Hi, we have an integrator who wants an inverted welding robot: a six-axis arc-welding arm hanging head-down under the boom of a travelling lift column. Each one is fitted to one customer's hall, beside big frames that can't be turned over. So the arm has to come down on them from above, and it has to get at work all the way round the column. Reckon on 20 a year. We build the whole machine, arm included. The control cabinet, welder and fence are his.

He needs at least 2.2 m of travel at 0.5 m/s and 1.3 m of lift at 0.15 m/s. The arm's first axis should stand at least 1.6 m out from the column's centre, and the wrist should reach at least 1.25 m from that axis. It carries 6 kg on an ISO 9409-1-40-4-M6 flange, welds at up to 350 A and brings its own wire on a K300 spool. The cabinet feeds the drives from three-phase 220 V. Keep it under 5 m tall because of the hall crane, under 5 t in all, and keep the track inside 4.7 by 1.4 m. The floor is 300 mm of concrete and it isn't flat. There's spatter and grinding dust everywhere, so motors, electrical boxes and the wrist must be IP54. The boom must stay up when the power goes, and also if something in the lift's drive breaks.

We're a steel fabrication and machining shop. At this number, don't plan on tooling that only pays in the hundreds. Our big mill can't take a 4 m frame in one setting either.

# The design

**What tips it**

I start with the weight that hangs out in front. My estimates are 210 kg for the arm with its torch, 450 kg for boom, saddle and wire spool, 1,540 kg for the column with its drives, and 450 kg for the carriage. I put the arm's first axis 1,850 mm from the column's axis. A stretched arm adds about 54 kg·m of its own. The moment at the column's axis is then (450 × 1.0 + 210 × 1.85 + 54) × 9.81 = 8.8 kN·m.

That settles the track. With beams 720 mm apart, 655 kg·m tips the carriage over the near rail and about 716 kg·m holds it down. The lift's rails and screw on the column's front eat into that margin. Wheels on plain rails would be close to lifting, so I use two size 45 profile rails with six blocks that grip them. The beams are welded from plate and stand on 12 wedges under the webs. Ten M24 studs help to level them, and eight M20 anchors hold the track to the slab.

A module 3 pinion on a rack drives the travel. The 3 kW servo gives 9.55 N·m × 16 / 0.036 m = 4.2 kN, or 3.8 kN after losses. At 650 mm/s the moving 2,650 kg holds 560 J. A drive that still pushes with 9 kN over the 50 mm of damper stroke adds 450 J. Four hydraulic dampers at each end take 1,320 J.

**Turning all the way round**

The boom could turn at the saddle or at the column's foot. At the saddle it could never pass behind the column, and the 140 kg gearhead would ride on the lift. So the whole column turns, by ±185°, which overlaps behind. The sealed hollow cycloidal gearhead is rated for 20.6 kN·m of tilting, more than twice the 8.8 at rest. Running into the dampers slows the column at 0.65² / (2 × 0.05) = 4.2 m/s². With some 4,900 kg·m of mass times height above the gearhead, that adds about 21 kN·m. The sum of 30 is under the 39.2 that the gearhead takes in a stop. I sink it into a box frame under the deck, so that the column's foot runs 5 mm above the deck and the frame's end beams and the deck take the moment to the blocks.

Three leads rise through the gearhead's 110 mm bore: the carrier's conduit, the arm's harness and the welding umbilical. They twist over 1.4 m between two clamps, about 130° a metre. Slip rings would have to pass 350 A of weld current and encoder signals side by side.

**Holding the boom up**

A chain with a counterweight would need little motor, but it adds some 660 kg to a machine that already comes to about 4.15 t against a limit of 5 t. I take a 50 × 10 ball screw in a slot in the column's front. The boom weighs 660 × 9.81 = 6.5 kN, and the drive gives 9.55 × 3 × 2π / 0.010 = 18 kN, or 15 kN after losses. The 3:1 gearbox holds the screw to 1,000 rpm, which is 166 mm/s.

A ball screw runs back under load, and the boom's weight puts about 9 N·m on it. The motor's brake holds that when the power goes. If gearbox or coupling breaks, a 32 N·m spring-applied brake on the screw's lower end can still hold the boom. The drive must notice the lost load and close it, since the screw has no sensor of its own. A safety nut stands under the ball nut.

The column is a tapered box of 12 mm plate with five diaphragms. Stress is low, about 3 N/mm² at rest against a yield of 355, and stiffness sets the size. Taking the slim, slotted top section all the way down, it leans 8.8×10⁶ × 3,370 / (210,000 × 8.2×10⁸) = 0.17 mrad, or 0.3 mm at the arm. The boom is 8 mm plate, 568 mm deep at the root and 195 mm at the tip. Pleated bellows cover the lift's rails and screw.

**The arm, and where its wrist motors go**

The links are 240 mm out, 580 mm, then 600 mm with a 35 mm offset, which puts the wrist 1,421 mm from the first axis. J1 is vertical and carries only inertia, about 65 kg·m² when stretched. Its 1,225 N·m peak reaches 175°/s in 0.16 s. J2 holds about 400 N·m with the arm level, against 575 rated. J3 holds about 120 against 200. These three use cycloidal reducers with their own main bearings.

Motors inside the wrist would thicken the part that has to get into corners, and their power leads would have to pass J4 and J5. I put all three 200 W motors behind the elbow, where they also balance the forearm. Three concentric shafts run forward, and mitre gears and toothed belts carry the drive round the corners. The price is many small parts, and a controller that must correct J5 and J6 when J4 turns, and J6 when J5 turns.

Each wrist axis ends in a 50:1 strain-wave unit. J5 is rated 17 N·m, and the hand itself uses about 1. That leaves 16 / (6 × 9.81) = 0.27 m, so the 6 kg may sit up to 150 mm beyond the flange, on its axis. The same load needs about 18 N·m at J4, which has 24.

**Plate, castings and one mill table**

At 20 a year the frames are mostly laser-cut S355, welded and stress relieved. I leave 2 to 3 mm on the seats for blocks, gearhead, boom and arm, and 4 to 5 mm on the bars under the rails, where a shoulder is cut too. All are milled afterwards. The track is longer than the table. Its rail seats, bars of 1,995 and 1,890 mm that meet between two screws of each rail, have a shoulder on one side and run straight out at both ends, so the frame can be moved along and milled in two settings. The column's rail pads, 2,330 mm long, are milled in two settings too, but with a slim, long cutter, as top plate and bellows shelf stand 87 mm proud just beyond their ends.

The arm's hollow bodies are sand castings, which need only patterns and core boxes: ductile iron for base and rotating column, A356 for link arm, forearm and wrist housing. Swing housing and belt case are machined from 6061. Motor cap, link cap and wrist covers are sintered in PA12, since no mould pays. The drive shafts are C45, ground where bearings or bushes run.

**Leads, assembly and service**

From the column the leads hang in an energy chain inside a spatter-proof sleeve and run through the boom. The motor leads for J3 to J6 go on through J1 and the link arm. Umbilical and wire conduit leave below J1 in a free loop to the feeder on the forearm. Spool case, feeder and wire inlet are insulated, and the weld return runs from the work to the welder, so no weld current crosses a bearing.

The track is levelled and anchored first. Then come carriage, column, lift, saddle, boom and arm. The slew motor comes out through a door low in the column's back, and the J1 motor through a window in the boom. Grease nipples for the blocks sit on the carriage's skirts and the saddle's cheeks. Six buttons in the junction box lid free the arm's brakes one at a time.

**Check against the brief**

- Travel: met. The range is 2,815 mm. The last 220 mm at each end are held to 100 mm/s, and the 650 mm/s is allowed over the 2,375 mm between them. A run of 2.2 m at 0.5 m/s leaves 87 mm at each end to speed up and slow down. That takes (0.5² − 0.1²) / (2 × 0.087) = 1.4 m/s², or 3.7 kN, and the drive has 9 kN at peak. Rails 315 mm shorter would allow full speed over 2.06 m only.
- Lift: met, 1.5 m at 166 mm/s, with the last 25 mm at each end held to 100 mm/s. At the bottom the wrist can hang 0.46 m above the floor; how tall the frames are is to be asked.
- First axis 1.85 m out, wrist reach 1.42 m, ±185° round the column: met. A hard end to the slew is missed: only its switches and drive keep the leads from being overwound. Torn live leads can burn or shock someone, so a trailing stop between deck and column foot must end the turn; its strength is to be worked out, and so is its room, since the foot clears the deck by only 5 mm.
- 6 kg: met by calculation with its centre on the flange's axis and within 150 mm of the flange. The arm's masses are estimates, and at 150 mm J5 has nothing left for the torch cable's pull. That pull is to be worked out, and J2, J3 and J5 are to be tested.
- Flange pattern, 220 V and K300 spool: met, with four M6 on a 40 mm circle, 220 V servos and a 340 × 130 mm case for the 300 mm spool.
- 350 A: the torch is rated for it, and the 95 mm² lead carries 3.7 A/mm². Heating in a long weld is to be tested.
- Height 4,489 mm, track 4,515 × 1,200 mm: met.
- Mass: met on estimate. I specify the 4.15 t that my tally by groups comes to. Catch, slewing stop and track covers come on top.
- Uneven floor: wedges and studs level the track; their range is to be tested on site. The studs as drawn let the frame rise by only 5 mm, so the floor must be measured before release and the studs lengthened and the wedges chosen to suit. The anchors' pull and depth in the 300 mm slab are to be worked out.
- IP54 on motors, boxes and wrist: to be tested. The travel rails and rack lie open, with only scrapers on the blocks. In this dust they need covers.
- Boom stays up: met for loss of power, when the screw's brake closes with 32 N·m against 9. If the ball nut fails, the safety nut must take 6.5 kN and the jolt; its rating isn't shown and must come from the maker. To be tested for a broken gearbox or coupling: the screw's brake is strong enough, but the drive has to notice the break. Missed for a broken screw, upper screw bearing or nut bracket, which nothing backs up. The saddle needs a safety catch that grips the column by itself when the boom drops too fast, whichever part broke; its grip and shock are to be worked out, and it may cost some lift.
- Tooling: met, with patterns and core boxes for five castings and no moulds. Mill table: met, as the track's longest seat bar is 1,995 mm. A mill that can't take 4 m will hardly take the column's frame of 3.9 m, so that is milled in two settings like the track.

Two more weak spots are my own trades. The slew gearhead's 1 arcmin of lost motion is 0.5 mm at the arm's base and nearly 1 mm at a stretched wrist. That stays open until the buyer says what his seams allow; if it is less, the slew needs a clamp. And the torch cable lets J4 and J6 together turn only 180° each way, so the controller must hold them to that, in weld programs and when the arm is jogged by hand.

The model below has no catch, slewing stop or track covers. All three must be drawn in before I release it.

design.py (build123d, millimetres) builds the pieces and their assembly, and ends with product, the parts list, where each made piece names the folder of its shop programs. Part 1 of 6:

FILE: design.py
"""Inverted six-axis welding arm under the boom of a travelling, slewing lift column."""
import math
from bisect import bisect
from collections import namedtuple
from functools import cache
from itertools import accumulate

from build123d import *


UP, DOWN, RIGHT, LEFT, BACK, FRONT = (0, 0, 1), (0, 0, -1), (1, 0, 0), (-1, 0, 0), (0, 1, 0), (0, -1, 0)
HERE, FLIP, CUT, SIDES = Location(), Rot(180, 0, 0), Mode.SUBTRACT, (-1, 1)
PITCH = {3: 0.5, 4: 0.7, 5: 0.8, 6: 1, 8: 1.25, 10: 1.5, 12: 1.75, 16: 2, 20: 2.5, 24: 3}
CLEAR = {3: 3.4, 4: 4.5, 5: 5.5, 6: 6.6, 8: 9, 10: 11, 12: 13.5, 16: 18, 20: 22, 24: 26}
WASHER = {8: (8.4, 16, 1.6), 10: (10.5, 20, 2)}  # ISO 7089: bore, outside, thickness
STEEL, SHEET, ALLOY, CAST_ALLOY, IRON = "structural steel S355", "mild steel S235", "aluminium 6061-T6", "aluminium A356", "ductile iron"
PLAY, WIDE_PLAY, TIGHT, LEAD = 0.04, 0.3, 0.03, 0.5  # on the diameter of spigots, of large milled ones and of press fits; lead-in chamfer of seats
SKIM = 2  # milled off the seats of a frame, after welding and vibratory stress relief
FRAME_PIN, GEAR_PIN, MASTER_D, WRIST_MASTER_D = (12, 40), (8, 20), 8, 3  # dowels between the frames and in the reducers' outputs; mastering holes, which line up at each axis' zero
PIN_TIGHT = 0.02  # on the p6 shanks of diamond pins up to 8 across
PORT, PORT_PITCH, PORT_THREAD, NIPPLE_DEEP, PLUG_L = 8, 1, 10, 5.5, 8  # grease ports, M8 x 1


def at(x, y, z, way=UP, across=None):
    """A place whose Z points along way, and whose X along across."""
    return Location(Plane((x, y, z), x_dir=across or (BACK if way[0] else RIGHT), z_dir=way))


def ring(circle, count, start=0, centre=(0, 0)):
    turns = [math.radians(start + 360 * k / count) for k in range(count)]
    return [(centre[0] + circle / 2 * math.cos(t), centre[1] + circle / 2 * math.sin(t)) for t in turns]


def corners(wide, high, centre=(0, 0)):
    return [(centre[0] + a * wide / 2, centre[1] + b * high / 2) for a, b in ((-1, -1), (1, -1), (1, 1), (-1, 1))]


def row(pitch, count, middle=0):
    return [middle + pitch * (k - (count - 1) / 2) for k in range(count)]


def on(points, z, *frames, under=False):
    """Places of holes or screws on the face at z of each frame; under: on a face that looks down."""
    return [f * Pos(x, y, z) * (FLIP if under else HERE) for f in frames or [HERE] for x, y in points]


def raised(places, by, frame=HERE):
    return [frame * p * Pos(0, 0, by) for p in places]


# ---- Bought drive units, to catalogue sizes
Servo = namedtuple("Servo", "name square length spigot step circle screw flange shaft reach grams")
SERVO_3000 = Servo("3 kW, 9.55 Nm, 3000 rpm", 130, 225, 110, 6, 145, 8, 12, 22, 55, 13000)
SERVO_1500 = Servo("1.5 kW, 7.16 Nm, 3000 rpm at most", 130, 185, 110, 6, 145, 8, 12, 22, 55, 8200)
SERVO_750 = Servo("750 W, 2.39 Nm, 5000 rpm at most", 80, 150, 70, 3, 90, 6, 8, 19, 35, 3100)
SERVO_200 = Servo("200 W, 0.64 Nm, 6000 rpm at most", 60, 125, 50, 3, 70, 5, 7, 14, 30, 1300)
KEY, KEY_FROM = {14: (5, 2), 19: (6, 2.5), 22: (6, 2.5), 25: (8, 3), 32: (10, 3), 40: (12, 3)}, 8  # DIN 6885: width, and height over the shaft
Gearbox = namedtuple("Gearbox", "ratio height pilot nose reach grams")
TRAVEL_BOX, LIFT_BOX = Gearbox(16, 120, 100, 80, 146, 15000), Gearbox(3, 64, 124, 90, 145, 12500)
BOX_FLANGE, BOX_FLANGE_T, BOX_BODY, BOX_SHAFT, BOX_HUB = 190, 12, 124, 40, 46
BOX_BOLTS = ring(165, 8, 22.5)
PINION_HUB, PINION_SET = 22, at(-BOX_SHAFT / 2 + PLAY / 2 - 10, 0, -11, LEFT)
# flange, rear pilot, body and output as (diameter, height); bolts as (circle, count, thread); the input's hub as (diameter, from, to)
Reducer = namedtuple("Reducer", "name ratio flange pilot body output case_bolts out_bolts hub offset bore grams")
SLEW_GEAR = Reducer("sealed hollow cycloidal reducer 3,136 Nm, 1 arcmin, tilting moment 20.6 kNm (39.2 in a stop), offset input", 356.5, (440, 28), (380, 60), (380, 80), (300, 95), (412, 16, 12), (260, 16, 12), (46, -53, 0), 122, 110, 140000)
J1_GEAR = Reducer("hollow cycloidal reducer 490 Nm with offset input", 100, (280, 20), (244, 10), (244, 40), (158, 45), (262, 12, 8), (120, 8, 10), (38, -10, 26), 99, 71, 16000)
J2_GEAR = Reducer("cycloidal reducer 600 Nm", 101, (183, 20), (150, 22), (150, 42), (124, 47), (167, 12, 8), (96, 8, 10), (36, -92, 30), 0, 0, 6600)
J3_GEAR = Reducer("cycloidal reducer 245 Nm", 105, (133, 18), (108, 20), (108, 42), (90, 47), (121, 12, 5), (66, 8, 8), (30, -113, 30), 0, 0, 4000)
J4_GEAR = Reducer("hollow strain wave reducer size 25", 50, (112, 30), (90, 4), (100, 33), (82, 38), (100, 8, 5), (72, 12, 4), (62, 0, 24), 0, 36, 1500)
WRIST_GEAR = Reducer("flat strain wave reducer size 20 with input shaft", 50, (70, 26), (70, 0), (70, 26), (56, 33), (64, 12, 3), (46, 8, 4), (50, 1, 15), 0, 0, 650)
J5_GEAR = WRIST_GEAR._replace(out_bolts=(26, 8, 4))  # the inner of its output's two bolt circles
OUT_THREAD, TAPPED_CASES = {4: 8, 8: 22, 10: 22, 12: 22}, {SLEW_GEAR: 26, J4_GEAR: 12}  # depths of the threads in outputs and cases
O_CORD, O_GROOVE, O_DEEP, O_BACK = 2, 2.8, 1.6, 6
J1_LIP, J3_LIP = (70, 90, 10), (30, 42, 7)
BEARING = {"625": (5, 16, 5), "688": (8, 16, 5), "6702": (15, 21, 4), "6202": (15, 35, 11), "6805": (25, 37, 7)}
PRESS_SEAT = {number: (outside - 0.01, wide) for number, (_, outside, wide) in BEARING.items()}  # N7

# ---- Size 45 profile rails and flanged blocks (ISO 12090)
RAIL_W, RAIL_H, RAIL_PITCH, RAIL_GRIP = 45, 38, 105, 21
BLOCK_L, BLOCK_W, BLOCK_H, BLOCK_BOLTS = 140, 120, 60, corners(80, 100)
BLOCK_SEAT, SEAT_R = (BLOCK_L + 4, BLOCK_W + 4), 10.5
STOP_L, STOP_H, STOP_BOLTS = 40, 45, [(20, -18), (20, 18)]
BUFFER_D, BUFFER_L = 30, 35
BUFFERS = [at(0, s * 42, 28, LEFT) for s in SIDES]
SHOCK_D, SHOCK_PITCH, SHOCK_L, SHOCK_STROKE, SHOCK_OUT = 33, 1.5, 189, 50, 55  # four at each end take 1,320 J: 560 J of motion and 450 J from a drive that still pushes
SHOCK_STOP, SHOCKS = (150, 60), [at(STOP_L, s * 46, 38, RIGHT) for s in SIDES]
# On its cam an axis is held to a safely limited 100 mm/s, and stopped if it is faster; the run-outs allow for 0.1 s of delay and braking from full speed
CAM_L, TRAVEL_CAM_L, CAM_W, CAM_H, TRAVEL_RUN_OUT, LIFT_RUN_OUT = 100, 280, 25, 25, 220, 25
SWITCH_DEEP = {"Travel": 15, "Slew": 28, "Lift": 33}  # each is screwed in to a gap of 2 and locked by its nut
CHEEK_SWITCH, SWITCH_PITCH, GLAND_PITCH = (BLOCK_H + 5, 0), 1, 1.5
STRIKER_T, STRIKER_OUT = 15, 20  # the buffers meet these, and spare the blocks' end caps

# ---- Track
TRACK_L, TRACK_W, TRACK_X, GAUGE = 4515, 1200, 777.5, 720
SOLE_W, SOLE_T, TIE_W = 300, 25, 200
BEAM_W, BEAM_LOW, BEAM_TOP, LOW_T, TOP_T, WEB_T = 230, 60, 225, 15, 20, 12
WEB_H = BEAM_TOP - TOP_T - BEAM_LOW - LOW_T
SEAT_W, SEAT_BAR, SEAT_T = 70, 16, 12  # bars under the rails, milled to a seat and a shoulder
RAIL_Z = BEAM_TOP + SEAT_T
RIB_X, RIB_T, RIB_TOP, RIB_SCOOP = row(840, 6, TRACK_X), 15, 185, 115
JACK_X, JACK_Y, JACK_L, NUT_H = row(1060, 5), 500, 100, 21.5
ANCHOR_X, ANCHOR_Y = row(1060, 4), 540
WEDGES = [(x - TRACK_X, GAUGE / 2) for x in RIB_X]  # they carry the webs, and the studs only hold down
EARTH_STUD = at(1540, (GAUGE - WEB_T) / 2, 110, FRONT)
TRAVEL, TRAVEL_BLOCK_X = (-450, 2365), row(400, 3, -80)
TRAVEL_SPAN = TRAVEL_BLOCK_X[2] - TRAVEL_BLOCK_X[0] + BLOCK_L + 2 * STRIKER_OUT
RAIL_SEATS = (19, 18)  # lengths of the two bars under each rail, in pitches of its screws: they meet between two screws
TRAVEL_RAIL_L, TRAVEL_STOP_GAP = sum(RAIL_SEATS) * RAIL_PITCH, TRAVEL[1] - TRAVEL[0] + TRAVEL_SPAN + 2 * SHOCK_OUT
TRAVEL_RAIL_X = TRAVEL_BLOCK_X[1] + sum(TRAVEL) / 2
RACK_M, RACK_TEETH, RACK_SQ, RACK_Y, RACK_BOLT_Y, TRAVEL_TEETH = 3, 318, 29, 239, 17, 24
RACK_L, RACK_BOLT_X = RACK_TEETH * RACK_M * math.pi, row(125, 24)
DRIVE_X, DRIVE_Y = -660, RACK_Y - RACK_M * TRAVEL_TEETH / 2
RACK_X = DRIVE_X + round(sum(TRAVEL) / 2 / (RACK_M * math.pi)) * RACK_M * math.pi  # centred on the pinion's travel, to a whole tooth

# ---- Carriage and slew
DECK_Z, DECK_T, DECK_X, DECK_W, TONGUE_X, TONGUE_W = RAIL_Z + BLOCK_H - SKIM, 25, (-690, 440), 1060, -770, 240
DECK_TOP, SUNK = DECK_Z + DECK_T, 13
SKIRT_X, SKIRT_L, SKIRT_Y, SKIRT_H, SKIRT_T, LIP_W = -125, 940, 482, 170, 10, 100
SKIRT_SWITCH, SKIRT_NIPPLES = (0, BEAM_TOP + CAM_H / 2 - DECK_Z), [(x, -28) for x in row(385, 3)]  # a nipple for each block
GUSSET_X, GUSSET_H = row(215, 5, SKIRT_X), 90
HOSE_HOLE, HOSE_HOLE_D, HOSE_GLAND = (-615, -200), 110, (-640, -115)
# A box frame under the deck takes the slew gearhead's tilting moment to the blocks
FRAME_Y, FRAME_T, FRAME_LOW, FRAME_X = 200, 20, 140, (TRAVEL_BLOCK_X[0], TRAVEL_BLOCK_X[2])
WING_Y, WING_H, CABLE_NOTCH = 295, 60, (340, 80)
WELL_BORE, WELL_X, FLOOR_T, FLOOR_BORE, FLOOR_DRAINS = 450, 230, 25, 170, corners(380, 330)
SLEW_SEAT, PILOT = DECK_TOP + 7, 3  # PILOT: depth at which a reducer's output sits in its link
FLOOR_Z = SLEW_SEAT - SLEW_GEAR.output[1] + PILOT - FLOOR_T
TRAY_X, TRAY_T, TRAY_BOLTS = (-520, 40), 3, [(x, s * (FRAME_Y + FRAME_T / 2)) for x in row(230, 3, -210) for s in SIDES]
MAIN_LEADS = {"carrier": (36, -42), "arm": (28, 0), "umbilical": (30, 38)}  # diameter, and place in a clamp
CLAMP_SIZE, CLAMP_BOLTS, TRAY_CLAMP = (30, 170, 48), [(0, -74), (0, 74)], Pos(-280, 0, FRAME_LOW)
# Two switches over one groove: each alone tells the side of zero, its edge is zero, and both together the last 15 degrees
GROOVE_D, GROOVE_W, GROOVE_DEEP, GROOVE_FROM, GROOVE_ARC = 530, 30, 6, 135, 190
GROOVE_ENDS = row(GROOVE_ARC - 2 * math.degrees(GROOVE_W / GROOVE_D), 2, GROOVE_FROM + GROOVE_ARC / 2)  # angles of the centres of its round ends, whose tips lie under the switches
SLEW_SWITCHES = ring(GROOVE_D, 1, GROOVE_FROM) + ring(GROOVE_D, 1, GROOVE_FROM + GROOVE_ARC)
TRAVEL_FACE = 30
CUP_D, CUP_WALL, CUP_Z, CUP_MOUTH, GREASE_HOLE = 114, 4, 168, (30, 68), (0, -44)  # guard of the travel pinion
DECK_EARTH, FOOT_EARTH, JBOX_EARTH, LUG_T = (-660, -335), (200, -250), (-78, 0), 1
Fold = namedtuple("Fold", "legs angles radius thickness width")
STAND = Fold((65, 140, 285), (90, 90), 9, 6, 140)
STAND_H = STAND.legs[1] + 2 * (STAND.radius + STAND.thickness)
STAND_AT = at(-610, -450, DECK_TOP, UP, LEFT)
STAND_BOLTS, INLET_BOLTS, INLET_SIZE, INLET_X = [(30, -45), (30, 45)], corners(160, 100, (-110, 0)), (300, 140, 55), -75
OILER_AT, OILER_BOLTS = Pos(-545, -465, DECK_TOP), [(0, -46), (0, 46)]

# ---- Column
FOOT_Z, FOOT_T, FOOT_JACKS = SLEW_SEAT - SKIM, 25, corners(320, 900)  # M20 screws in these ease the column onto the gearhead
FOOT_QUARTER = [(325, 175), (420, 270), (420, 360), (250, 530)]
COL_W, COL_FRONT, COL_BACK, COL_Z, WALL, CAP_T = 600, -350, (380, 135), (FOOT_Z + FOOT_T, 4180), 12, 20
COL_IN, COL_H, COL_TOP = COL_W - 2 * WALL, COL_Z[1] - COL_Z[0], COL_Z[1] + CAP_T
LEAN = math.atan2(COL_BACK[0] - COL_BACK[1], COL_H)
BACK_WALL = Pos(0, COL_BACK[0], COL_Z[0] + 0.8) * Rot(90 + math.degrees(LEAN), 0, 0)
DIAPHRAGM_Z, DIAPHRAGM_T, DUCT, DUCT_SIZE = (1100, 1670, 2300, 2900, 3550), 10, (0, -30), (380, 240)
SLING_D, SLING_WALL, SLING_L = 70, 8, 612
COL_SLING, BOOM_SLINGS = (-95, 4020), [(-2065, 3030), (-625, 3050)]
PANEL_AT, PANEL_SIZE, COVER_T = (-97, 634), (346, 190), 4
HEAVY_SOCKETS, ROUND_SOCKETS, HEAVY_BOLTS = [(0, 0), (100, 0)], [(-105, -35), (-105, 35)], corners(32, 130)
DOOR_AT, DOOR_SIZE = (0, 370), (480, 640)
WALL_SCREW = (-305, 845)  # outside bonding point
SIDE_HOLE, BAR_SIZE, BAR_X = (-20, 1800), (50, 280, 10), 24  # the upper cable clamp on its bar, and the hand hole for it
HATCH_AT, HATCH_SIZE = (0, -45), (380, 260)
COVER_LAP = 22
TOP_GLAND = (-128, -196)

# ---- Lift
LIFT, LIFT_X, PAD_W, PAD_BAR, PAD_T = (-640, 860), 200, 80, 30, 25
SADDLE_Z, SADDLE_H, SADDLE_T, FACED_T, LIFT_BLOCK_GAP, CHEEK_T = 2860, 660, 24, 25 - SKIM, 480, 6
RAIL_Y = COL_FRONT - PAD_T
SADDLE_Y = RAIL_Y - BLOCK_H + SKIM
ROOT_Y = SADDLE_Y - SADDLE_T - FACED_T
LIFT_SPAN = LIFT_BLOCK_GAP + BLOCK_L + 2 * STRIKER_OUT
LIFT_RAIL_L, LIFT_RAIL_Z = LIFT[1] - LIFT[0] + LIFT_SPAN + 2 * BUFFER_L, SADDLE_Z + sum(LIFT) / 2
PAD_L = LIFT_RAIL_L + 2 * STOP_L + 20
SHELF_Z = DIAPHRAGM_Z[1] + DIAPHRAGM_T
SCREW_Y, SCREW_D, SCREW_LEAD, JOURNAL, SCREW_Z, SCREW_TOP = -300, 50, 10, 40, (2000, 3920), 4050
CHANNEL_W, CHANNEL_T, CHANNEL_BACK_T, SUPPORT_H = 200, 10, 20, 60
SUPPORT_Y, CHANNEL_L = SCREW_Y + SUPPORT_H, COL_Z[1] - SHELF_Z
CHANNEL_Y = SUPPORT_Y + FACED_T
FIXED_L, FLOAT_L, SUPPORT_SHOULDER, SUPPORT_SUNK, SUPPORT_SPAN = 61, 37, 90, 17.5, 130  # BK40 and BF40
SUPPORT_HOLES = {FIXED_L: corners(SUPPORT_SPAN, 33, (0, FIXED_L / 2)), FLOAT_L: [(x, FLOAT_L / 2) for x in row(SUPPORT_SPAN, 2)]}
SUPPORT_BOLTS = {end: [(x, z + h) for x, h in SUPPORT_HOLES[length]] for end, length, z in (("Upper", FIXED_L, SCREW_Z[1]), ("Lower", FLOAT_L, SCREW_Z[0] - FLOAT_L))}
# A second brake holds the screw itself if gearbox or coupling fail: 32 Nm against 9 Nm from the boom's weight
BRAKE_Z, BRAKE_D, BRAKE_H, BRAKE_SHAFT, BRAKE_HUB, BRAKE_BOLTS = 1880, 150, 60, 25, (50, -35, -5), ring(132, 3, 30)
ANGLE_LEGS, ANGLE_T, ANGLE_L, ANGLE_HOLE, ANGLE_BOLTS, BRAKE_GLAND = (150, 75), 12, 160, 35, [(-55, 50), (55, 50)], (-70, 1760)
SCREW_PAD_W, SCREW_PADS = 170, {"Upper": (SCREW_Z[1] - 10, 80), "Lower": (BRAKE_Z, 130)}  # from, height
NUT_D, NUT_FLANGE, NUT_BOLTS = 75, 16, [p for a in row(30, 4) for p in ring(93, 2, a)]  # DIN 69051-5, hole pattern 2
BRACKET_W, BRACKET_H, BRACKET_BOLTS = 120, 80, corners(80, 44)
COUPLING_D, COUPLING_L, COUPLING_Z, SCREW_END = 80, 80, 4013, 32
BLOCK_SPOTS = corners(2 * LIFT_X, LIFT_BLOCK_GAP)
CHEEK_NIPPLES = [(32, -LIFT_BLOCK_GAP / 2), (32, LIFT_BLOCK_GAP / 2), (10, -(BRACKET_H + NUT_FLANGE) / 2)]  # for two blocks, and for ball nut and safety nut
BRACKET_SEAT = (BRACKET_W + 10, BRACKET_H + 10)
SADDLE_BOLTS = [(x + b, z + a) for x, z in BLOCK_SPOTS for a, b in BLOCK_BOLTS]
ROOT_BOLTS = [(x, s * 311) for s in SIDES for x in row(100, 6)]
ROOT_DOWELS, SADDLE_CABLE = [(-200, -110), (200, 110)], (-110, 90)
PLEAT, PLEAT_DEEP, BELLOWS_T, TAB, LEDGE_Y = 48, 44, 2, 10, ROOT_Y + 18

# ---- Boom, chain and guards
BOOM_TIP, BOOM_KINK, BOOM_TOP, BOOM_UNDER, BOOM_ROOT_LOW, SKIN = -2200, -1560, 3140, 2945, 2572, 8
BOOM_IN, BOOM_RIB_Y = COL_W - 2 * SKIN, (-850, -1200, -1600)
BELLY_ANGLE = math.atan2(BOOM_UNDER - BOOM_ROOT_LOW, ROOT_Y - BOOM_KINK)
BELLY_R = 24
BELLY_SET = BELLY_R * math.tan(BELLY_ANGLE / 2)
BELLY = Fold((BOOM_KINK - BOOM_TIP - SKIN - BELLY_SET, (ROOT_Y - BOOM_KINK) / math.cos(BELLY_ANGLE) - BELLY_SET - SKIN * math.tan(BELLY_ANGLE)), (-math.degrees(BELLY_ANGLE),), BELLY_R, SKIN, BOOM_IN)
J1_Y, ARM_PAD, ARM_PLATE, ARM_PLATE_T, ARM_BORE, ARM_BOLTS, ARM_DOWELS = -1850, 540, 500, 22, 344, corners(440, 440), ring(460, 2)
HAND_SIZE, HAND_SPOTS = (300, 190), [(-1030, 2970), (J1_Y, (BOOM_TOP + BOOM_UNDER) / 2)]  # for the cables, and to lift the J1 motor out
SPOOL_SPOT, SPOOL_D, SPOOL_W, SPOOL_EAR, SPOOL_BOLTS, SPOOL_OUT = (-700, 2850), 340, 130, 8, ring(370, 4, 25), (120, -140, 95)  # the wire rides on the boom
GUARD_W, GUARD_H, GUARD_DEEP, GUARD_R, GUARD_T, GUARD_BACK_T = 292, 318, 100, 80, 2, 4
GUARD_SPOTS, GUARD_PORT, GUARD_PORT_D = [(-88, 3050), (-560, 2650)], 235, 80
GUARD_BOLTS = corners(GUARD_DEEP + 24, GUARD_H - 60, (0, GUARD_H / 2))
GUARD_RIM = Fold((GUARD_W - GUARD_BACK_T - GUARD_R, GUARD_H - GUARD_R), (90,), GUARD_R - GUARD_T, GUARD_T, GUARD_DEEP - 2 * GUARD_T)
CHAIN_X, CHAIN_W, CHAIN_T, CHAIN_LOOP_Z, CHAIN_IN = 180, 210, 70, 2400, 90
CHAIN_WALL, CHAIN_BOLTS, CHAIN_PLATE, CHAIN_PLATE_T = 2, corners(180, 40, (CHAIN_X, 60)), corners(220, 135, (CHAIN_X, 32.5)), 3
CHAIN_Y = [y - GUARD_DEEP / 2 + GUARD_T + CHAIN_T / 2 for y, _ in GUARD_SPOTS]
CHAIN_R = (CHAIN_Y[0] - CHAIN_Y[1]) / 2

# ---- Arm: lengths, and each link's angle below the forward horizontal
SHOULDER_OUT, SHOULDER_DOWN, LINK_L, ELBOW_OFFSET, FOREARM_L, HAND_L = 240, 255, 580, 35, 600, 120
LINK_ANGLE, FOREARM_ANGLE, HAND_ANGLE = 129, 14, 54
VENT_FACE, VENT_THREAD, VENT_DEEP = 22, 14, 26
GAP_Z, CLIP_BORE, CLIP_POST, CLIP_OUT = 82, 32, 23, 24  # the motor harness runs in this plane between the link and its neighbours

# ---- Base and J1
DRUM_D, DRUM_H, DRUM_WALL, DRUM_BORE, DRUM_FLANGE, DRUM_SEAT = 410, 338, 9, 344, 24, 70
DRUM_TOP = BOOM_UNDER - FACED_T - ARM_PLATE_T
DRUM_BOLTS, GEAR_PLATE_BOLTS, GEAR_PLATE_D, GEAR_PLATE_T = ring(374, 12, 15), ring(366, 12, 15), 384, 32
DRUM_EARS = ring(320, 4, 45)  # they hold the casting on the mill and then take the cable ties
DRUM_DOWELS, J1_MASTER = ring(374, 2), (0, DRUM_D / 2 - 5)
J1_PORT_R, J1_PORT_Z, J1_PORT_HOLE = 108, 13, 20  # grease goes in at the back and out on the left, through the drum's skirt
J1_PORTS = [at(x * GEAR_PLATE_D / 2, y * GEAR_PLATE_D / 2, J1_PORT_Z, (x, y, 0)) for x, y in ((-1, 0), (0, 1))]
SKIRT_HOLES = [at(x * DRUM_D / 2, y * DRUM_D / 2, DRUM_SEAT - J1_PORT_Z, (x, y, 0)) for x, y in ((0, 1), (-1, 0))]
J1_PORT_DEEP = GEAR_PLATE_D / 2 - J1_PORT_R - 3
J1_SEAT = DRUM_TOP - DRUM_H + DRUM_SEAT - GEAR_PLATE_T
DISC_D, DISC_T = 510, 20
DISC_Z = J1_SEAT - J1_GEAR.output[1] + PILOT - DISC_T
CABLE_TUBE = (J1_LIP[0], J1_LIP[0] - 4, 0, J1_SEAT + GEAR_PLATE_T - 1 - DISC_Z)  # keeps the grease from the cables
JBOX_FACE = at(0, 212, 158, BACK, LEFT)
JBOX_SIZE, JBOX_L, JBOX_WALL, JBOX_END, JBOX_PAD = (200, 160), 170, 4, 6, (170, 164)
JBOX_BOLTS, JBOX_PORTS, JBOX_PORT_D, DRUM_PORT_D, LID_BOLTS = corners(144, 90), [(x, -46) for x in row(64, 2)], 50, 56, corners(174, 134)
BOARD_SIZE, BOARD_T, BOARD_Y, BOARD_HOLES, POST_H = (120, 80), 1.6, 22, [(x, y) for x in row(55, 3) for y in row(70, 2)], 12
# Six brakes; their release lines and 24 V from the cabinet; encoder back-up; release buttons
BOARD_PLUGS = {**{f"J{k + 1}": (x, -27) for k, x in enumerate((-44, -29, -14, 10, 25, 40))}, "J7": (-54, 22), "J8": (45, 10), "J9": (55, -14)}
BUTTONS, BUTTON_D, BUTTON_DEEP = [(x, 30) for x in row(26, 6)], 12, 19  # each frees one brake while it is held
CELL_AT, CELL_PEGS = (37, 22), [(-2.75, -6), (-49.23, 6)]  # plus pin and pegs of a Keystone 2460 AA holder
STRIP_SIZE, STRIP_BOLTS, STRIP_Z = (150, 40, 28), [(-65, 0), (65, 0)], 125
STRIP_WALL = at(0, JBOX_WALL - JBOX_SIZE[1] / 2, STRIP_Z, BACK)

# ---- Rotating column: X down the J1 axis, Y back, Z along J2
J2_SPOT = (SHOULDER_DOWN, -SHOULDER_OUT)
TURRET_FLANGE_D, TURRET_FLANGE_T, TURRET_WALL, SHOULDER_R = 350, 16, 9, 120
LUG = [(-6, -248, -20, -36, 56, 6, 0), (60, -275, -35, -36, 56, 6, 0), (140, -318, -62, -36, 56, 6, 0), (215, -354, -102, -36, 56, 6, 0), (SHOULDER_DOWN + SHOULDER_R, -360, -120, -36, 56, 6, 0)]
LUG_ROOM = [(27, -245, -60, -26, 46, 5, 0), (60, -262, -60, -26, 46, 5, 0), (105, -286, -62, -26, 46, 5, 0), (148, -306, -75, -26, 46, 5, 0)]
BOWL = [(140, 22), (137, 80), (112, 155), (66, 212), (0, 234)]
TURRET_TOP = at(0, 0, 0, LEFT, UP)
TURRET_BOLTS, TURRET_DOWELS = [p for p in ring(320, 12, 15) if p[1] > -150], ring(320, 2)
TURRET_PIN, TURRET_DIAMOND, TURRET_PIN_DEEP = (8, 30), (8, 26), 16  # both sit equally deep in the disc, so the round pin enters the column first
GEAR_SEAT, J2_MOTOR_FACE, J3_MOTOR_FACE, SHOULDER_PAD = 60, -40, -60, 200
CAP_SQ, CAP_L, CAP_WALL, CAP_BOLTS = 142, 210, 3, ring(172, 4)
J2_VENT = Pos(*J2_SPOT, 22) * at(SHOULDER_R - 3, 0, 0, RIGHT)
J2_PORT, MASTER_R, BOSS_D = Pos(*J2_SPOT, 10) * at(0, -SHOULDER_R, 0, FRONT), {"J2": 104, "J3": 86}, 26
J2_PORT_DEEP, J2_MASTER = 28, Pos(*J2_SPOT) * Pos(MASTER_R["J2"], 0, GEAR_SEAT - 1)
BOWL_BOSSES = [Pos(85, -66, 128), Pos(138, -66, 112)]  # fixing points for a user's hose bracket

# ---- Link arm: X from J2 to J3
LINK_FACE, LINK_MID, LINK_FLOOR, LINK_WALL = GEAR_SEAT + J2_GEAR.output[1] - PILOT, 142, 132, 7
LINK = [(-88, -88, 88, 108, 174, 5, LINK_MID), (40, -87, 87, 108, 176, 5, LINK_MID), (160, -82, 92, 108, 180, 4, LINK_MID), (300, -80, 104, 108, 182, 3.5, LINK_MID), (440, -82, 102, 108, 180, 4, LINK_MID), (540, -84, 88, 108, 176, 5, LINK_MID), (LINK_L + 84, -84, 84, 108, 174, 5, LINK_MID)]
LINK_ROOM = [(85, -85, 88, 108, 178, 4.5, LINK_MID), *LINK[2:5], (515, -83, 92, 108, 177, 4.5, LINK_MID)]
LINK_HUBS = [(0, J2_GEAR, 120), (LINK_L, J3_GEAR, 90)]  # place, reducer, diameter of the recess for its screws
LINK_PORTS, LINK_PORT_D, LINK_BOSS_D, LINK_BOSS_Z = (160, 340), 50, 96, 184
LINK_CAP_BOLTS, LINK_CAP_H, LINK_RELIEF = ring(76, 3), 38, 36
HUB_CAP_Z, HUB_CAP_T, LINK_MASTERS = 162, 10, [(MASTER_R["J2"], 0), (LINK_L - MASTER_R["J3"], 0)]
LINK_CLIPS = [Pos(x, y, GAP_Z) * Rot(0, 0, turn) * FLIP for x, y, turn in ((172, 74, 72), (362, 72, 72))]  # where the loops round J2 and J3 begin

# ---- Forearm: X along J4, Y down, Z along J3
FORE_REAR, FORE_FRONT, FORE_FLANGE_T, FORE_NECK, FORE_WALL, ELBOW_R = -130, 265, 12, 90, 7, 78
FOREARM = [(FORE_REAR - 3, -95, 95, -46, 46, 5, 0), (-70, -78, 98, -52, 52, 4, 0), (0, -62, 98, -54, 54, 3.5, 0), (80, -52, 72, -50, 50, 3, 0), (160, -45, 47, -45, 45, 2.3, 0), (220, -42, 42, -42, 42, 2, 0), (FORE_FRONT - 6, -42, 42, -42, 42, 2, 0)]
FORE_ROOM = [(-104, -86, 96, -48, 48, 4.5, 0), *FOREARM[1:6], (FORE_FRONT - 25, -42, 42, -42, 42, 2, 0)]
FORE_CORE = (31, 56)  # cored mouths, rear and front
EAR_D, EAR_T, EAR_OUT, REAR_EAR, NECK_EAR = 22, 10, 5.5, (-70, 99), (231, 43)  # cast lugs hold the forearm on the mill, and are milled back to these places
FORE_EARS = [(x, side * (y + EAR_OUT)) for (x, y), side in ((REAR_EAR, 1), (NECK_EAR, 1), (NECK_EAR, -1))]
J3_SPOT, AXIAL = (0, ELBOW_OFFSET), at(0, 0, 0, RIGHT)
J3_VENT = at(0, ELBOW_OFFSET + ELBOW_R - 6, 41, BACK)
J3_MASTER, ELBOW_LOOP_R = (0, ELBOW_OFFSET - MASTER_R["J3"]), 110
J3_PORT, J3_PORT_DEEP = at(0, J3_MASTER[1] - BOSS_D / 2 - 1, 41, FRONT), 52
ELBOW_CLIP = Pos(*J3_SPOT, GAP_Z) * Rot(0, 0, -14) * Pos(0, -ELBOW_LOOP_R)
CASE_W, CASE_H, CASE_WALL, CASE_FLOOR, CASE_WAIST, CASE_R, MOTOR_GAP = 240, 80, 10, 12, 88, 10.5, 80
WRIST_MOTORS = {"J4": (-184, MOTOR_GAP), "J5": (-206, -MOTOR_GAP), "J6": (-246, 0)}  # flange face and offset
SLIDE_T, SLIDE_STROKE, SLIDE_BOLTS = 6, 6, corners(69, 28)  # the J4 and J5 motors slide to tension their belts
CASE_FACES = {axis: (x + SLIDE_T * bool(y), y) for axis, (x, y) in WRIST_MOTORS.items()}
CASE_BOLTS = corners(140, 28)
CASE_LID_BOLTS = [(-135, -40), (-135, 40), (-157, 115), (-168, -115), (-222, -39), (-222, 39)]
FEEDER_PLATE_T, FEEDER_PLATE_BOLTS, FEEDER_BOLTS = 12, [(-165, 15), (-210, 15)], [(-165, 140), (-210, 140)]  # the plate insulates the live wire feeder from the arm
FEEDER_PLATE, WASHER_T = (80, 156, (-188, 78)), 1.6
# Concentric shafts as (outside, bore, rear end, front end)
J4_TUBE, J5_TUBE, J6_SHAFT = (25, 20, -174, FORE_FRONT + J4_GEAR.hub[2]), (15, 10, -197, 349), (8, 0, -214, 437)
J4_SLIP = 0.03  # off the J4 tube's rear journal (f7): its bearing slides on by hand and is bonded, so that no press loads the wave generator
BUSH_L, NEST_DEEP, COLLAR, J6_COUPLING, J6_COUPLING_X, FLAT, FLAT_L = 12, 14, (16, 8), (28, 30), -200, 0.4, 8
SPACER_D, SPACER_BORE, SPACER_L = 9.5, 8.7, (J5_TUBE[3] - J5_TUBE[2] - 3 * BUSH_L) / 2  # two of them place the middle bush
Pulley = namedtuple("Pulley", "pitch teeth hub length")
ELBOW_PULLEY, WRIST_PULLEY, BELT_W, BELT_T, PULLEY_SET = Pulley(5, 24, 36, 20), Pulley(3, 32, 20, 19), 9, 2, 4.5

# ---- Wrist: origin where J4, J5 and J6 meet
ADAPTER_D, ADAPTER_T, ADAPTER_SPIGOT, ADAPTER_BORE, ADAPTER_SUNK = 130, 10, 90, 30, 5  # screwed to the J4 output from the front, and then to the wrist from behind
ADAPTER_BOLTS = [p for a in (-40, -14, 14, 40) for p in ring(120, 2, a)]
WRIST_REAR = FORE_FRONT + J4_GEAR.output[1] - PILOT + ADAPTER_T - FOREARM_L
# Between their seats the tubes are 2 thicker: each bearing and the wave generator sits against a shoulder
J4_SHOULDERS, J5_SHOULDERS = (FORE_REAR - PILOT + BEARING["6805"][2], FORE_FRONT), (J4_TUBE[2] + NEST_DEEP, FOREARM_L + WRIST_REAR + PILOT)
WRIST = [(WRIST_REAR - 3, -65, 65, -64, 64, 2.2, 0), (-265, -66, 66, -63, 63, 2.7, 0), (-230, -66, 66, -62, 62, 3, 0), (-185, -55, 55, -60, 60, 3.5, 0), (-130, -40, 40, -58, 58, 4.5, 0), (-85, -46, 46, -58, 58, 5, 0), (-35, -68, 68, -58, 58, 5, 0), (74, -74, 74, -58, 58, 5, 0)]
CHEEK_IN, CHEEK_OUT, CROTCH, WRIST_BORE, WRIST_BORE_END = 41, 52, -90, 33, -168
WRIST_ROOM = [(-263, -50, 50, -36, 36, 3, 0), (-230, -54, 54, -36, 36, 3, 0), (-200, -48, 48, -36, 36, 3, 0), (WRIST_BORE_END - 3, -40, 40, -36, 36, 3, 0)]
WRIST_COVER = [(-280, -38, 38, -34, 34, 3.5, 0), (-225, -38, 38, -34, 34, 3.5, 0), (-185, -35, 35, -33, 33, 3.5, 0), (-130, -28, 28, -32, 32, 3.5, 0), (-85, -35, 35, -34, 34, 3.6, 0), (-35, -55, 55, -38, 38, 3.4, 0), (62, -60, 60, -40, 40, 2.4, 0)]
WRIST_COVER_BOLTS, WRIST_COVER_BOSSES, WRIST_COVER_WALL, WRIST_COVER_GRIP = [(-148, 0), (53, 0)], (34, 27), 2.5, 11
J5_BELT, J6_BELT, BELT_SLACK = 576, 477, 1.5  # a roller takes up the slack
J5_APEX, J6_APEX = [(WRIST_PULLEY.teeth * WRIST_PULLEY.pitch + BELT_SLACK - length) / 2 for length in (J5_BELT, J6_BELT)]
MITRE_M, MITRE_TEETH, MITRE_BACK, MITRE_SET = 1.5, 20, 29, 23
CARTRIDGE_D, CARTRIDGE_TOP, CARTRIDGE_FLANGE, CARTRIDGE_BOLTS = 40, 60, 56, ring(48, 4, 45)
CROSS_SHAFT = [(0, 12), (7, 12), (8, 12.5), (8, 78.5), (7, 79), (0, 79)]
BELT_X = {axis: WRIST_MOTORS[axis][0] + SERVO_200.reach - ELBOW_PULLEY.length for axis in ("J4", "J5")}
COLLAR_X = J5_TUBE[3] + 1 + PLAY  # the collar takes the J6 mitre's thrust to the flanged bush
J4_FLATS, J5_FLATS = [BELT_X["J4"] + PULLEY_SET], [BELT_X["J5"] + PULLEY_SET, FOREARM_L + J5_APEX - MITRE_SET]
J6_FLATS, CROSS_FLATS = [J6_COUPLING_X - J6_COUPLING[1] / 4, COLLAR_X + COLLAR[1] / 2, FOREARM_L + J6_APEX - MITRE_SET], [MITRE_SET, CARTRIDGE_TOP + PULLEY_SET]
TENSION_PIVOT, TENSION_L, TENSION_T, TENSION_ANGLE, ROLLER_D, ROLLER_W = (-80, -2), 36, 15, 40, 30, 11
TENSION_ARM = Pos(*TENSION_PIVOT) * Rot(0, 0, TENSION_ANGLE)
ROLLER = TENSION_ARM * Pos(TENSION_L, 0, TENSION_T)
WRIST_POCKET, WRIST_POCKET_SIZE, WRIST_WEB = (-119, 0), (38, 42), 12  # lightens the neck
BALL_R, BALL_HALF, BALL_FLAT, BALL_BORE = 80, 38, 70, 36
J5_FACE, J6_SEAT, CARTRIDGE_BORE, IDLER_ROOM, BALL_WEB = CARTRIDGE_TOP - WRIST_GEAR.output[1], BALL_FLAT - PILOT, 14, 34, 6
GEAR_CAP_D, GEAR_CAP_T, GEAR_CAP_BORE, GEAR_CAP_BOLTS, KEY_SLOT = 92, 6, 24, ring(82, 4, 45), (6, 4)  # carries the J5 reducer; a key reaches the pulley's set screw through the slot
WRIST_PORTS, BALL_PORTS = [[at(x, s * y, 0, (0, s, 0)) for s in SIDES] for x, y in ((-230, 66), (-7, BALL_R))]  # grease in and out
WRIST_PORT_DEEP, BALL_PORT_DEEP = 16, BALL_R - BALL_BORE / 2 + 2
# A pin masters J5; a gauge with two pins masters J4 and J6
J4_MASTERS, J5_MASTER, MASTER_DEEP = (at(FORE_FRONT - 6, -J4_GEAR.flange[0] / 2, 0, FRONT), at(0, -ADAPTER_D / 2, ADAPTER_T / 2, FRONT)), (42, -30), 6
CARTRIDGE_OUTSIDE = [(24, MITRE_BACK), (25, MITRE_BACK + LEAD), (25, BALL_HALF), (28, BALL_HALF), (28, CHEEK_IN), (CARTRIDGE_D - 1, CHEEK_IN), (CARTRIDGE_D - PLAY, CHEEK_IN + LEAD),
                     (CARTRIDGE_D - PLAY, CHEEK_OUT), (CARTRIDGE_FLANGE, CHEEK_OUT), (CARTRIDGE_FLANGE, CARTRIDGE_TOP)]
BALL_POCKETS = [p for a in (72, 126, 180, 234, 288) for p in ring(100, 1, a)]
FLANGE_D, FLANGE_BOLTS, FLANGE_DOWEL, FLANGE_RECESS, FLANGE_SPIGOT, FLANGE_STEP = 63, ring(40, 4), ring(40, 1, 45), 25, 50, 6  # ISO 9409-1-40-4-M6
FLANGE_T, FLANGE_SUNK = HAND_L - J6_SEAT - WRIST_GEAR.output[1], 11
J6_MASTERS = (Rot(0, 0, 45) * at(BALL_R, 0, 0, RIGHT), at(0, FLANGE_D / 2, FLANGE_T / 2, BACK))
SENSOR_D, SENSOR_L, HOLDER_BOLTS, HOLDER_DOWELS = 96, 108, [(2, 0), (32, 0)], [(10, -12), (24, 12)]
FLANGE_PIN, HOLDER_PIN, HOLDER_DIAMOND, HOLDER_PIN_DEEP = (6, 12), (4, 16), (4, 14), 8  # a diamond pin clocks the sensor on its spigot; a round and a diamond pin locate the holder
HOLDER_T, HOLDER_FOOT, TORCH_OFFSET, TORCH_D, CLAMP_X, CLAMP_L, SLIT = 36, 12, 122, 24, 72, 30, 2
HOLDER = [(0, 42), (0, -36), (CLAMP_X, -104), (CLAMP_X, -152), (CLAMP_X + CLAMP_L, -152), (CLAMP_X + CLAMP_L, -104), (HOLDER_FOOT, -22), (HOLDER_FOOT, 42)]
CLAMP_SCREW, TORCH_COLLAR, TORCH_PIN = (CLAMP_X + CLAMP_L / 2, -143), 42, (12, 12)  # the pin clocks the neck
NECK_L, NECK_R, NECK_BEND, NOZZLE_L = 185, 80, 35, 110

TRAVEL_RAILS = [Pos(TRAVEL_RAIL_X, s * GAUGE / 2, RAIL_Z) for s in SIDES]
TRAVEL_BLOCKS = [Pos(x, s * GAUGE / 2, RAIL_Z) for s in SIDES for x in TRAVEL_BLOCK_X]
LIFT_RAILS = [at(s * LIFT_X, RAIL_Y, LIFT_RAIL_Z, FRONT, UP) for s in SIDES]
RACK = Pos(RACK_X, RACK_Y, BEAM_TOP - TOP_T - RACK_SQ)
TRAVEL_DRIVE, LIFT_DRIVE, SCREW = at(DRIVE_X, DRIVE_Y, DECK_TOP, DOWN, FRONT), at(0, SCREW_Y, COL_TOP, DOWN, BACK), Pos(0, SCREW_Y, 0)
BAR_CLAMP, SPOOL = at(BAR_X, 0, SHELF_Z + BAR_SIZE[0] / 2, LEFT, UP), at(-COL_W / 2, *SPOOL_SPOT, LEFT, FRONT)
PANEL, DOOR, HATCH = at(COL_W / 2, *PANEL_AT, RIGHT), BACK_WALL * Pos(*DOOR_AT) * FLIP, Pos(*HATCH_AT, COL_TOP)
SADDLE, (WIRE_COVER, HAND_COVER) = at(0, SADDLE_Y, SADDLE_Z, FRONT), [at(-COL_W / 2, y, z, LEFT) for y, z in HAND_SPOTS]
GUARDS = [at(COL_W / 2, y, z, FRONT) for y, z in GUARD_SPOTS]
GUARD_BACKS = [at(COL_W / 2, y, z, RIGHT) for y, z in GUARD_SPOTS]
CHAIN_AT, CHAIN_SCREWS = at(COL_W / 2 + CHAIN_X, sum(CHAIN_Y) / 2, CHAIN_LOOP_Z, RIGHT), on(CHAIN_BOLTS, GUARD_DEEP / 2, *GUARDS)
DRUM, DISC = Pos(0, J1_Y, DRUM_TOP - DRUM_H), Pos(0, J1_Y, DISC_Z)
JBOX = DRUM * JBOX_FACE
STRIP = JBOX * Pos(0, 0, JBOX_END) * STRIP_WALL
TURRET = at(0, J1_Y, DISC_Z, RIGHT, DOWN)
SHOULDER = TURRET * Pos(*J2_SPOT)
UPPER = SHOULDER * Rot(0, 0, LINK_ANGLE - 90)
FORE = UPPER * Pos(LINK_L, 0) * Rot(0, 0, FOREARM_ANGLE - LINK_ANGLE) * Pos(0, -ELBOW_OFFSET)
CENTRE = FORE * Pos(FOREARM_L, 0)
HAND = CENTRE * Rot(0, 0, HAND_ANGLE - FOREARM_ANGLE)
TOOL, HOLDER_AT = HAND * at(HAND_L, 0, 0, RIGHT), HAND * Pos(HAND_L + SENSOR_L, 0)
TORCH = HOLDER_AT * at(CLAMP_X, -TORCH_OFFSET, 0, RIGHT)
NOZZLE = Pos(NECK_R, 0, NECK_L) * Rot(0, NECK_BEND, 0) * Pos(-NECK_R, 0, 0)
GEAR_AT = {"Slew": at(0, 0, SLEW_SEAT, DOWN, BACK), "J1": at(0, J1_Y, J1_SEAT, DOWN, FRONT), "J2": SHOULDER * Pos(0, 0, GEAR_SEAT), "J3": FORE * Pos(*J3_SPOT, GEAR_SEAT),
           "J4": FORE * at(FORE_FRONT, 0, 0, RIGHT), "J5": CENTRE * at(0, 0, CARTRIDGE_TOP, DOWN), "J6": HAND * at(J6_SEAT, 0, 0, RIGHT)}
OUTPUT_AT = {**GEAR_AT, "J2": UPPER * Pos(0, 0, GEAR_SEAT), "J3": UPPER * Pos(LINK_L, 0, GEAR_SEAT)}
MOTOR_AT = {"Travel": TRAVEL_DRIVE * Pos(0, 0, -TRAVEL_BOX.height), "Slew": GEAR_AT["Slew"] * Pos(SLEW_GEAR.offset, 0, -SLEW_GEAR.pilot[1]) * Rot(0, 0, 90), "Lift": LIFT_DRIVE * Pos(0, 0, -LIFT_BOX.height) * Rot(0, 0, -90),
            "J1": GEAR_AT["J1"] * Pos(J1_GEAR.offset, 0, -GEAR_PLATE_T) * Rot(0, 0, 90), "J2": SHOULDER * Pos(0, 0, J2_MOTOR_FACE) * Rot(0, 0, 90), "J3": FORE * Pos(*J3_SPOT, J3_MOTOR_FACE) * Rot(0, 0, 180),
            **{axis: FORE * at(x, y, 0, RIGHT, DOWN) for axis, (x, y) in WRIST_MOTORS.items()}}
CROSS = {"J5 cross": at(J5_APEX, 0, 0, UP, LEFT), "J6 cross": at(J6_APEX, 0, 0, DOWN, LEFT), "J6 idler": at(0, 0, 0, DOWN, LEFT)}


# ---- Features, used inside BuildPart
def block(x0, x1, y0, y1, z0, z1, mode=Mode.ADD, places=(HERE,)):
    with Locations(*[p * Pos(x0, y0, z0) for p in places]):
        Box(x1 - x0, y1 - y0, z1 - z0, align=Align.MIN, mode=mode)


def rod(d, z0, z1, mode=Mode.ADD, places=(HERE,)):
    with Locations(*raised(places, (z0 + z1) / 2)):
        Cylinder(d / 2, abs(z1 - z0), mode=mode)


def prism(outline, z0, z1, radius=0, mode=Mode.ADD):
    with BuildSketch(Plane.XY.offset(z0)) as sketch:
        Polygon(*outline, align=None)
        if radius:
            fillet(sketch.vertices(), radius)
    extrude(sketch.sketch, z1 - z0, dir=UP, mode=mode)


def turned(profile, mode=Mode.ADD, places=(HERE,), radius=0):
    """A profile of (diameter, z), revolved about the Z of each place; radius rounds the corners between its two ends."""
    face = Face(Wire.make_polygon([(d / 2, 0, z) for d, z in profile]))
    if radius:
        face = face.fillet_2d(radius, face.vertices().sort_by(Axis.Z)[2:-2])
    solid = Solid.revolve(face, 360, Axis.Z)
    add([p * solid for p in places], mode=mode)


def drill(places, d, depth):
    rod(d, -depth, 0, CUT, places)


def seat(places, d, depth):
    """A bore with a lead-in and a shoulder."""
    turned([(0, 0), (d + 2 * LEAD, 0), (d, -LEAD), (d, -depth), (0, -depth)], CUT, places)

def tap(places, m, depth):
    """A blind thread, and its drilled hole two pitches deeper."""
    core, end = m - PITCH[m], -depth - 2 * PITCH[m]
    turned([(0, 0), (m, 0), (m, -depth), (core, -depth), (core, end), (0, end - 0.3 * core)], CUT, places)


def counterbore(places, m, depth, head, sunk):
    turned([(0, 0), (head, 0), (head, -sunk), (CLEAR[m], -sunk), (CLEAR[m], -depth), (0, -depth)], CUT, places)


def sealed_seat(place, s):
    """A servo's pilot, with the recess for an O-ring under its flange."""
    drill([place], s.spigot + 2 * O_GROOVE, O_DEEP)
    drill([place], s.spigot, s.step + 1)


def flats(d, *spots):
    """Flats along a shaft, on which set screws bear."""
    block(-d, FLAT - d / 2, -d, d, -FLAT_L / 2, FLAT_L / 2, CUT, [Pos(0, 0, z) for z in spots])


def vent_hole(place):
    """Spot face, M10 thread and passage into a grease chamber."""
    turned([(0, 10), (VENT_FACE, 10), (VENT_FACE, 0), (10, 0), (10, -VENT_THREAD), (8.5, -VENT_THREAD), (8.5, -VENT_DEEP), (0, -VENT_DEEP - 1.55)], CUT, [place])


def grease_port(places, depth):
    """The thread for a nipple or plug, and the passage behind it."""
    core = PORT - PORT_PITCH
    turned([(0, 1), (PORT, 1), (PORT, -PORT_THREAD), (core, -PORT_THREAD), (core, -depth), (0, -depth - 0.3 * core)], CUT, places)


def clip_feet(*clips):
    """Where the posts of harness clips stand."""
    return on([(0, CLIP_OUT)], -CLIP_POST, *clips)


def boss(d, z0, z1, places=(HERE,), mode=Mode.ADD):
    """A cast round, d across at z1, with two degrees of draft from z0."""
    turned([(0, z0), (d + 2 * abs(z1 - z0) * math.tan(math.radians(2)), z0), (d, z1), (0, z1)], mode, places)


def keyed(d, z0, z1, mode=Mode.ADD, key_from=0):
    """A shaft with its parallel key, or the bore with its keyway."""
    play = PLAY if mode == Mode.ADD else 0
    wide, high = KEY[d]
    rod(d - play, z0, z1, mode)
    block(0, d / 2 + high + (0 if play else 0.3), (play - wide) / 2, (wide - play) / 2, z0 + key_from, z1, mode)


def cover_bolts(size, centre=(0, 0)):
    return corners(size[0] - COVER_LAP, size[1] - COVER_LAP, centre)


def opening(size, centre, t):
    """The window and the tapped holes under a cover of that size."""
    prism(corners(size[0] - 2 * COVER_LAP, size[1] - 2 * COVER_LAP, centre), 0, t, 20, CUT)
    drill(on(cover_bolts(size, centre), t), 6, t)


def legs_of(fold):
    """Where each flat leg of a folded strip begins."""
    frames = [HERE]
    for leg, angle in zip(fold.legs, fold.angles):
        pivot = fold.radius + fold.thickness if angle > 0 else -fold.radius
        frames.append(frames[-1] * Pos(leg, 0, pivot) * Rot(0, -angle, 0) * Pos(0, 0, -pivot))
    return frames


def folded(fold):
    half, t = fold.width / 2, fold.thickness
    for frame, leg, angle in zip(legs_of(fold), fold.legs, (*fold.angles, 0)):
        block(0, leg, -half, half, 0, t, places=[frame])
        if angle:
            end = Face(Wire.make_polygon([(leg, -half, 0), (leg, half, 0), (leg, half, t), (leg, -half, t)]))
            pivot = Axis((leg, 0, fold.radius + t), FRONT) if angle > 0 else Axis((leg, 0, -fold.radius), BACK)
            add(frame * Solid.revolve(end, abs(angle), pivot))


def involute(module, teeth, tip, root, thinner):
    """The face of a 20 degree spur gear with a tooth on +X; tip and root in modules from the pitch circle."""
    pitch = module * teeth / 2
    base, outer, inner = pitch * math.cos(math.radians(20)), pitch + tip * module, pitch - root * module
    roll = lambda r: math.sqrt(max((r / base) ** 2 - 1, 0)) - math.acos(min(base / r, 1))
    half = lambda r: (math.pi * module / 2 - thinner) / (2 * pitch) + roll(pitch) - roll(r)
    spot = lambda r, k, s: Vector(r * math.cos(a := 2 * math.pi * k / teeth + s * half(r)), r * math.sin(a))
    low, edges = max(base, inner), []
    for k in range(teeth):
        for s in SIDES:
            edges.append(Edge.make_three_point_arc(spot(low, k, s), spot(pitch, k, s), spot(outer, k, s)))
            if inner < low:
                edges.append(Edge.make_line(spot(inner, k, s), spot(low, k, s)))
        edges += [Edge.make_line(spot(outer, k, -1), spot(outer, k, 1)), Edge.make_line(spot(inner, k, 1), spot(inner, k + 1, -1))]
    return Face(Wire(edges))


def bolts(pattern):
    """The points of a reducer's bolt circle."""
    return ring(pattern[0], pattern[1], 180 / pattern[1])


def gear_pin(g):
    """The diamond pin between two of the screws in a reducer's output; its relieved sides face toward and away from the pilot."""
    return [(g.out_bolts[0] / 2, 0)]


def rail_holes(length):
    return [(x, 0) for x in row(RAIL_PITCH, int((length - 40) // RAIL_PITCH) + 1)]


def rail_ends(length, *rails):
    return [r * Rot(0, 0, a) * Pos(length / 2, 0) for r in rails or [HERE] for a in (180, 0)]


# ---- Lofted bodies of the castings and covers
def section(x, y0, y1, z0, z1, n, mid, slope, side):
    """The outline across X at x: y0 to y1 wide at height mid, z0 to z1 high. n: 2 an ellipse, 3 full, 6 nearly square; (above, below) if they differ. Both halves lean in from mid by slope, the draft."""
    y, half, edges = (y0 + y1) / 2, (y1 - y0) / 2, []
    for high, power in zip((z1 - mid, z0 - mid), n if isinstance(n, tuple) else (n, n)):
        if abs(high) < 1e-6:
            edges.append(Edge.make_line((x, y1, mid), (x, y0, mid)))
            continue
        lean = min(slope * abs(high), 0.6 * half)
        turns = [k * math.pi / 400 for k in range(401)]
        rise = [abs(math.sin(t)) ** (2 / power) if 0 < k < 400 else 0 for k, t in enumerate(turns)]
        fine = [Vector(x, y + (half - lean * r) * math.copysign(abs(math.cos(t)) ** (2 / power), math.cos(t)), mid + high * r) for t, r in zip(turns, rise)]
        run = [0, *accumulate((b - a).length for a, b in zip(fine, fine[1:]))]
        spots = [(bisect(run, s := run[-1] * k / 12) - 1, s) for k in range(1, 12)]
        points = [fine[0], *(fine[i] + (fine[i + 1] - fine[i]) * ((s - run[i]) / (run[i + 1] - run[i])) for i, s in spots), fine[-1]]
        ways = [Vector(0, -lean, way * high).normalized() * (run[-1] / 12) for way in (1, -1)]
        edges.append(Edge.make_spline(points, ways, parameters=list(range(13)), scale=False))
    return Wire([edges[side < 0], Edge.make_line((x, y0, mid), (x, y1, mid))] if side else edges)


def rounded(s, depth, how):
    """Rows that close the end s over depth: a "dome", a barrel about "y" or "z" (which narrows at its tip, for draft), or "flat" with an edge of that radius."""
    x, y0, y1, z0, z1, n, mid = s
    y, out = (y0 + y1) / 2, []
    for f in (0.12, 0.2, 0.3, 0.4, 0.5, 0.6, 0.7, 0.8, 0.87, 0.93, 0.97, 0.99, 1):
        fy, fz = {"dome": (f, f), "y": (1, f), "z": (f, 1 - (1 - f) ** 4 * 1.3), "flat": (1, 1)}[how]
        edge = abs(depth) * (1 - f) * (how == "flat")
        out.append((x + depth * (1 - math.sqrt(1 - f * f)), y + (y0 - y) * fy + edge, y + (y1 - y) * fy - edge, mid + (z0 - mid) * fz + edge, mid + (z1 - mid) * fz - edge, n, mid))
    return out


def even(rows):
    """Rows at even steps, on curves that pass through the given ones and never overshoot them: a loft through uneven sections bulges."""
    flat = [(*r[:5], *(r[5] if isinstance(r[5], tuple) else (r[5], r[5])), r[6]) for r in rows]
    steps = [math.hypot(b[0] - a[0], max(abs(v - u) for u, v in zip(a[1:5], b[1:5]))) for a, b in zip(flat, flat[1:])]
    rates = [[(v - u) / h for u, v in zip(a, b)] for a, b, h in zip(flat, flat[1:], steps)]
    slopes = [rates[0], *([2 * p * q / (p + q) if p * q > 0 else 0 for p, q in zip(a, b)] for a, b in zip(rates, rates[1:])), rates[-1]]
    out, count = [], min(max(round(sum(steps) / 15), 20), 40)
    for i in range(count):
        s, k = i * sum(steps) / (count - 1), 0
        while k < len(steps) - 1 and s > steps[k]:
            s, k = s - steps[k], k + 1
        t, h = s / steps[k], steps[k]
        r = [(1 + 2 * t) * (1 - t) ** 2 * a + t * (1 - t) ** 2 * h * p + t * t * (3 - 2 * t) * b + t * t * (t - 1) * h * q for a, b, p, q in zip(flat[k], flat[k + 1], slopes[k], slopes[k + 1])]
        out.append((*r[:5], (r[5], r[6]), r[7]))
    return out
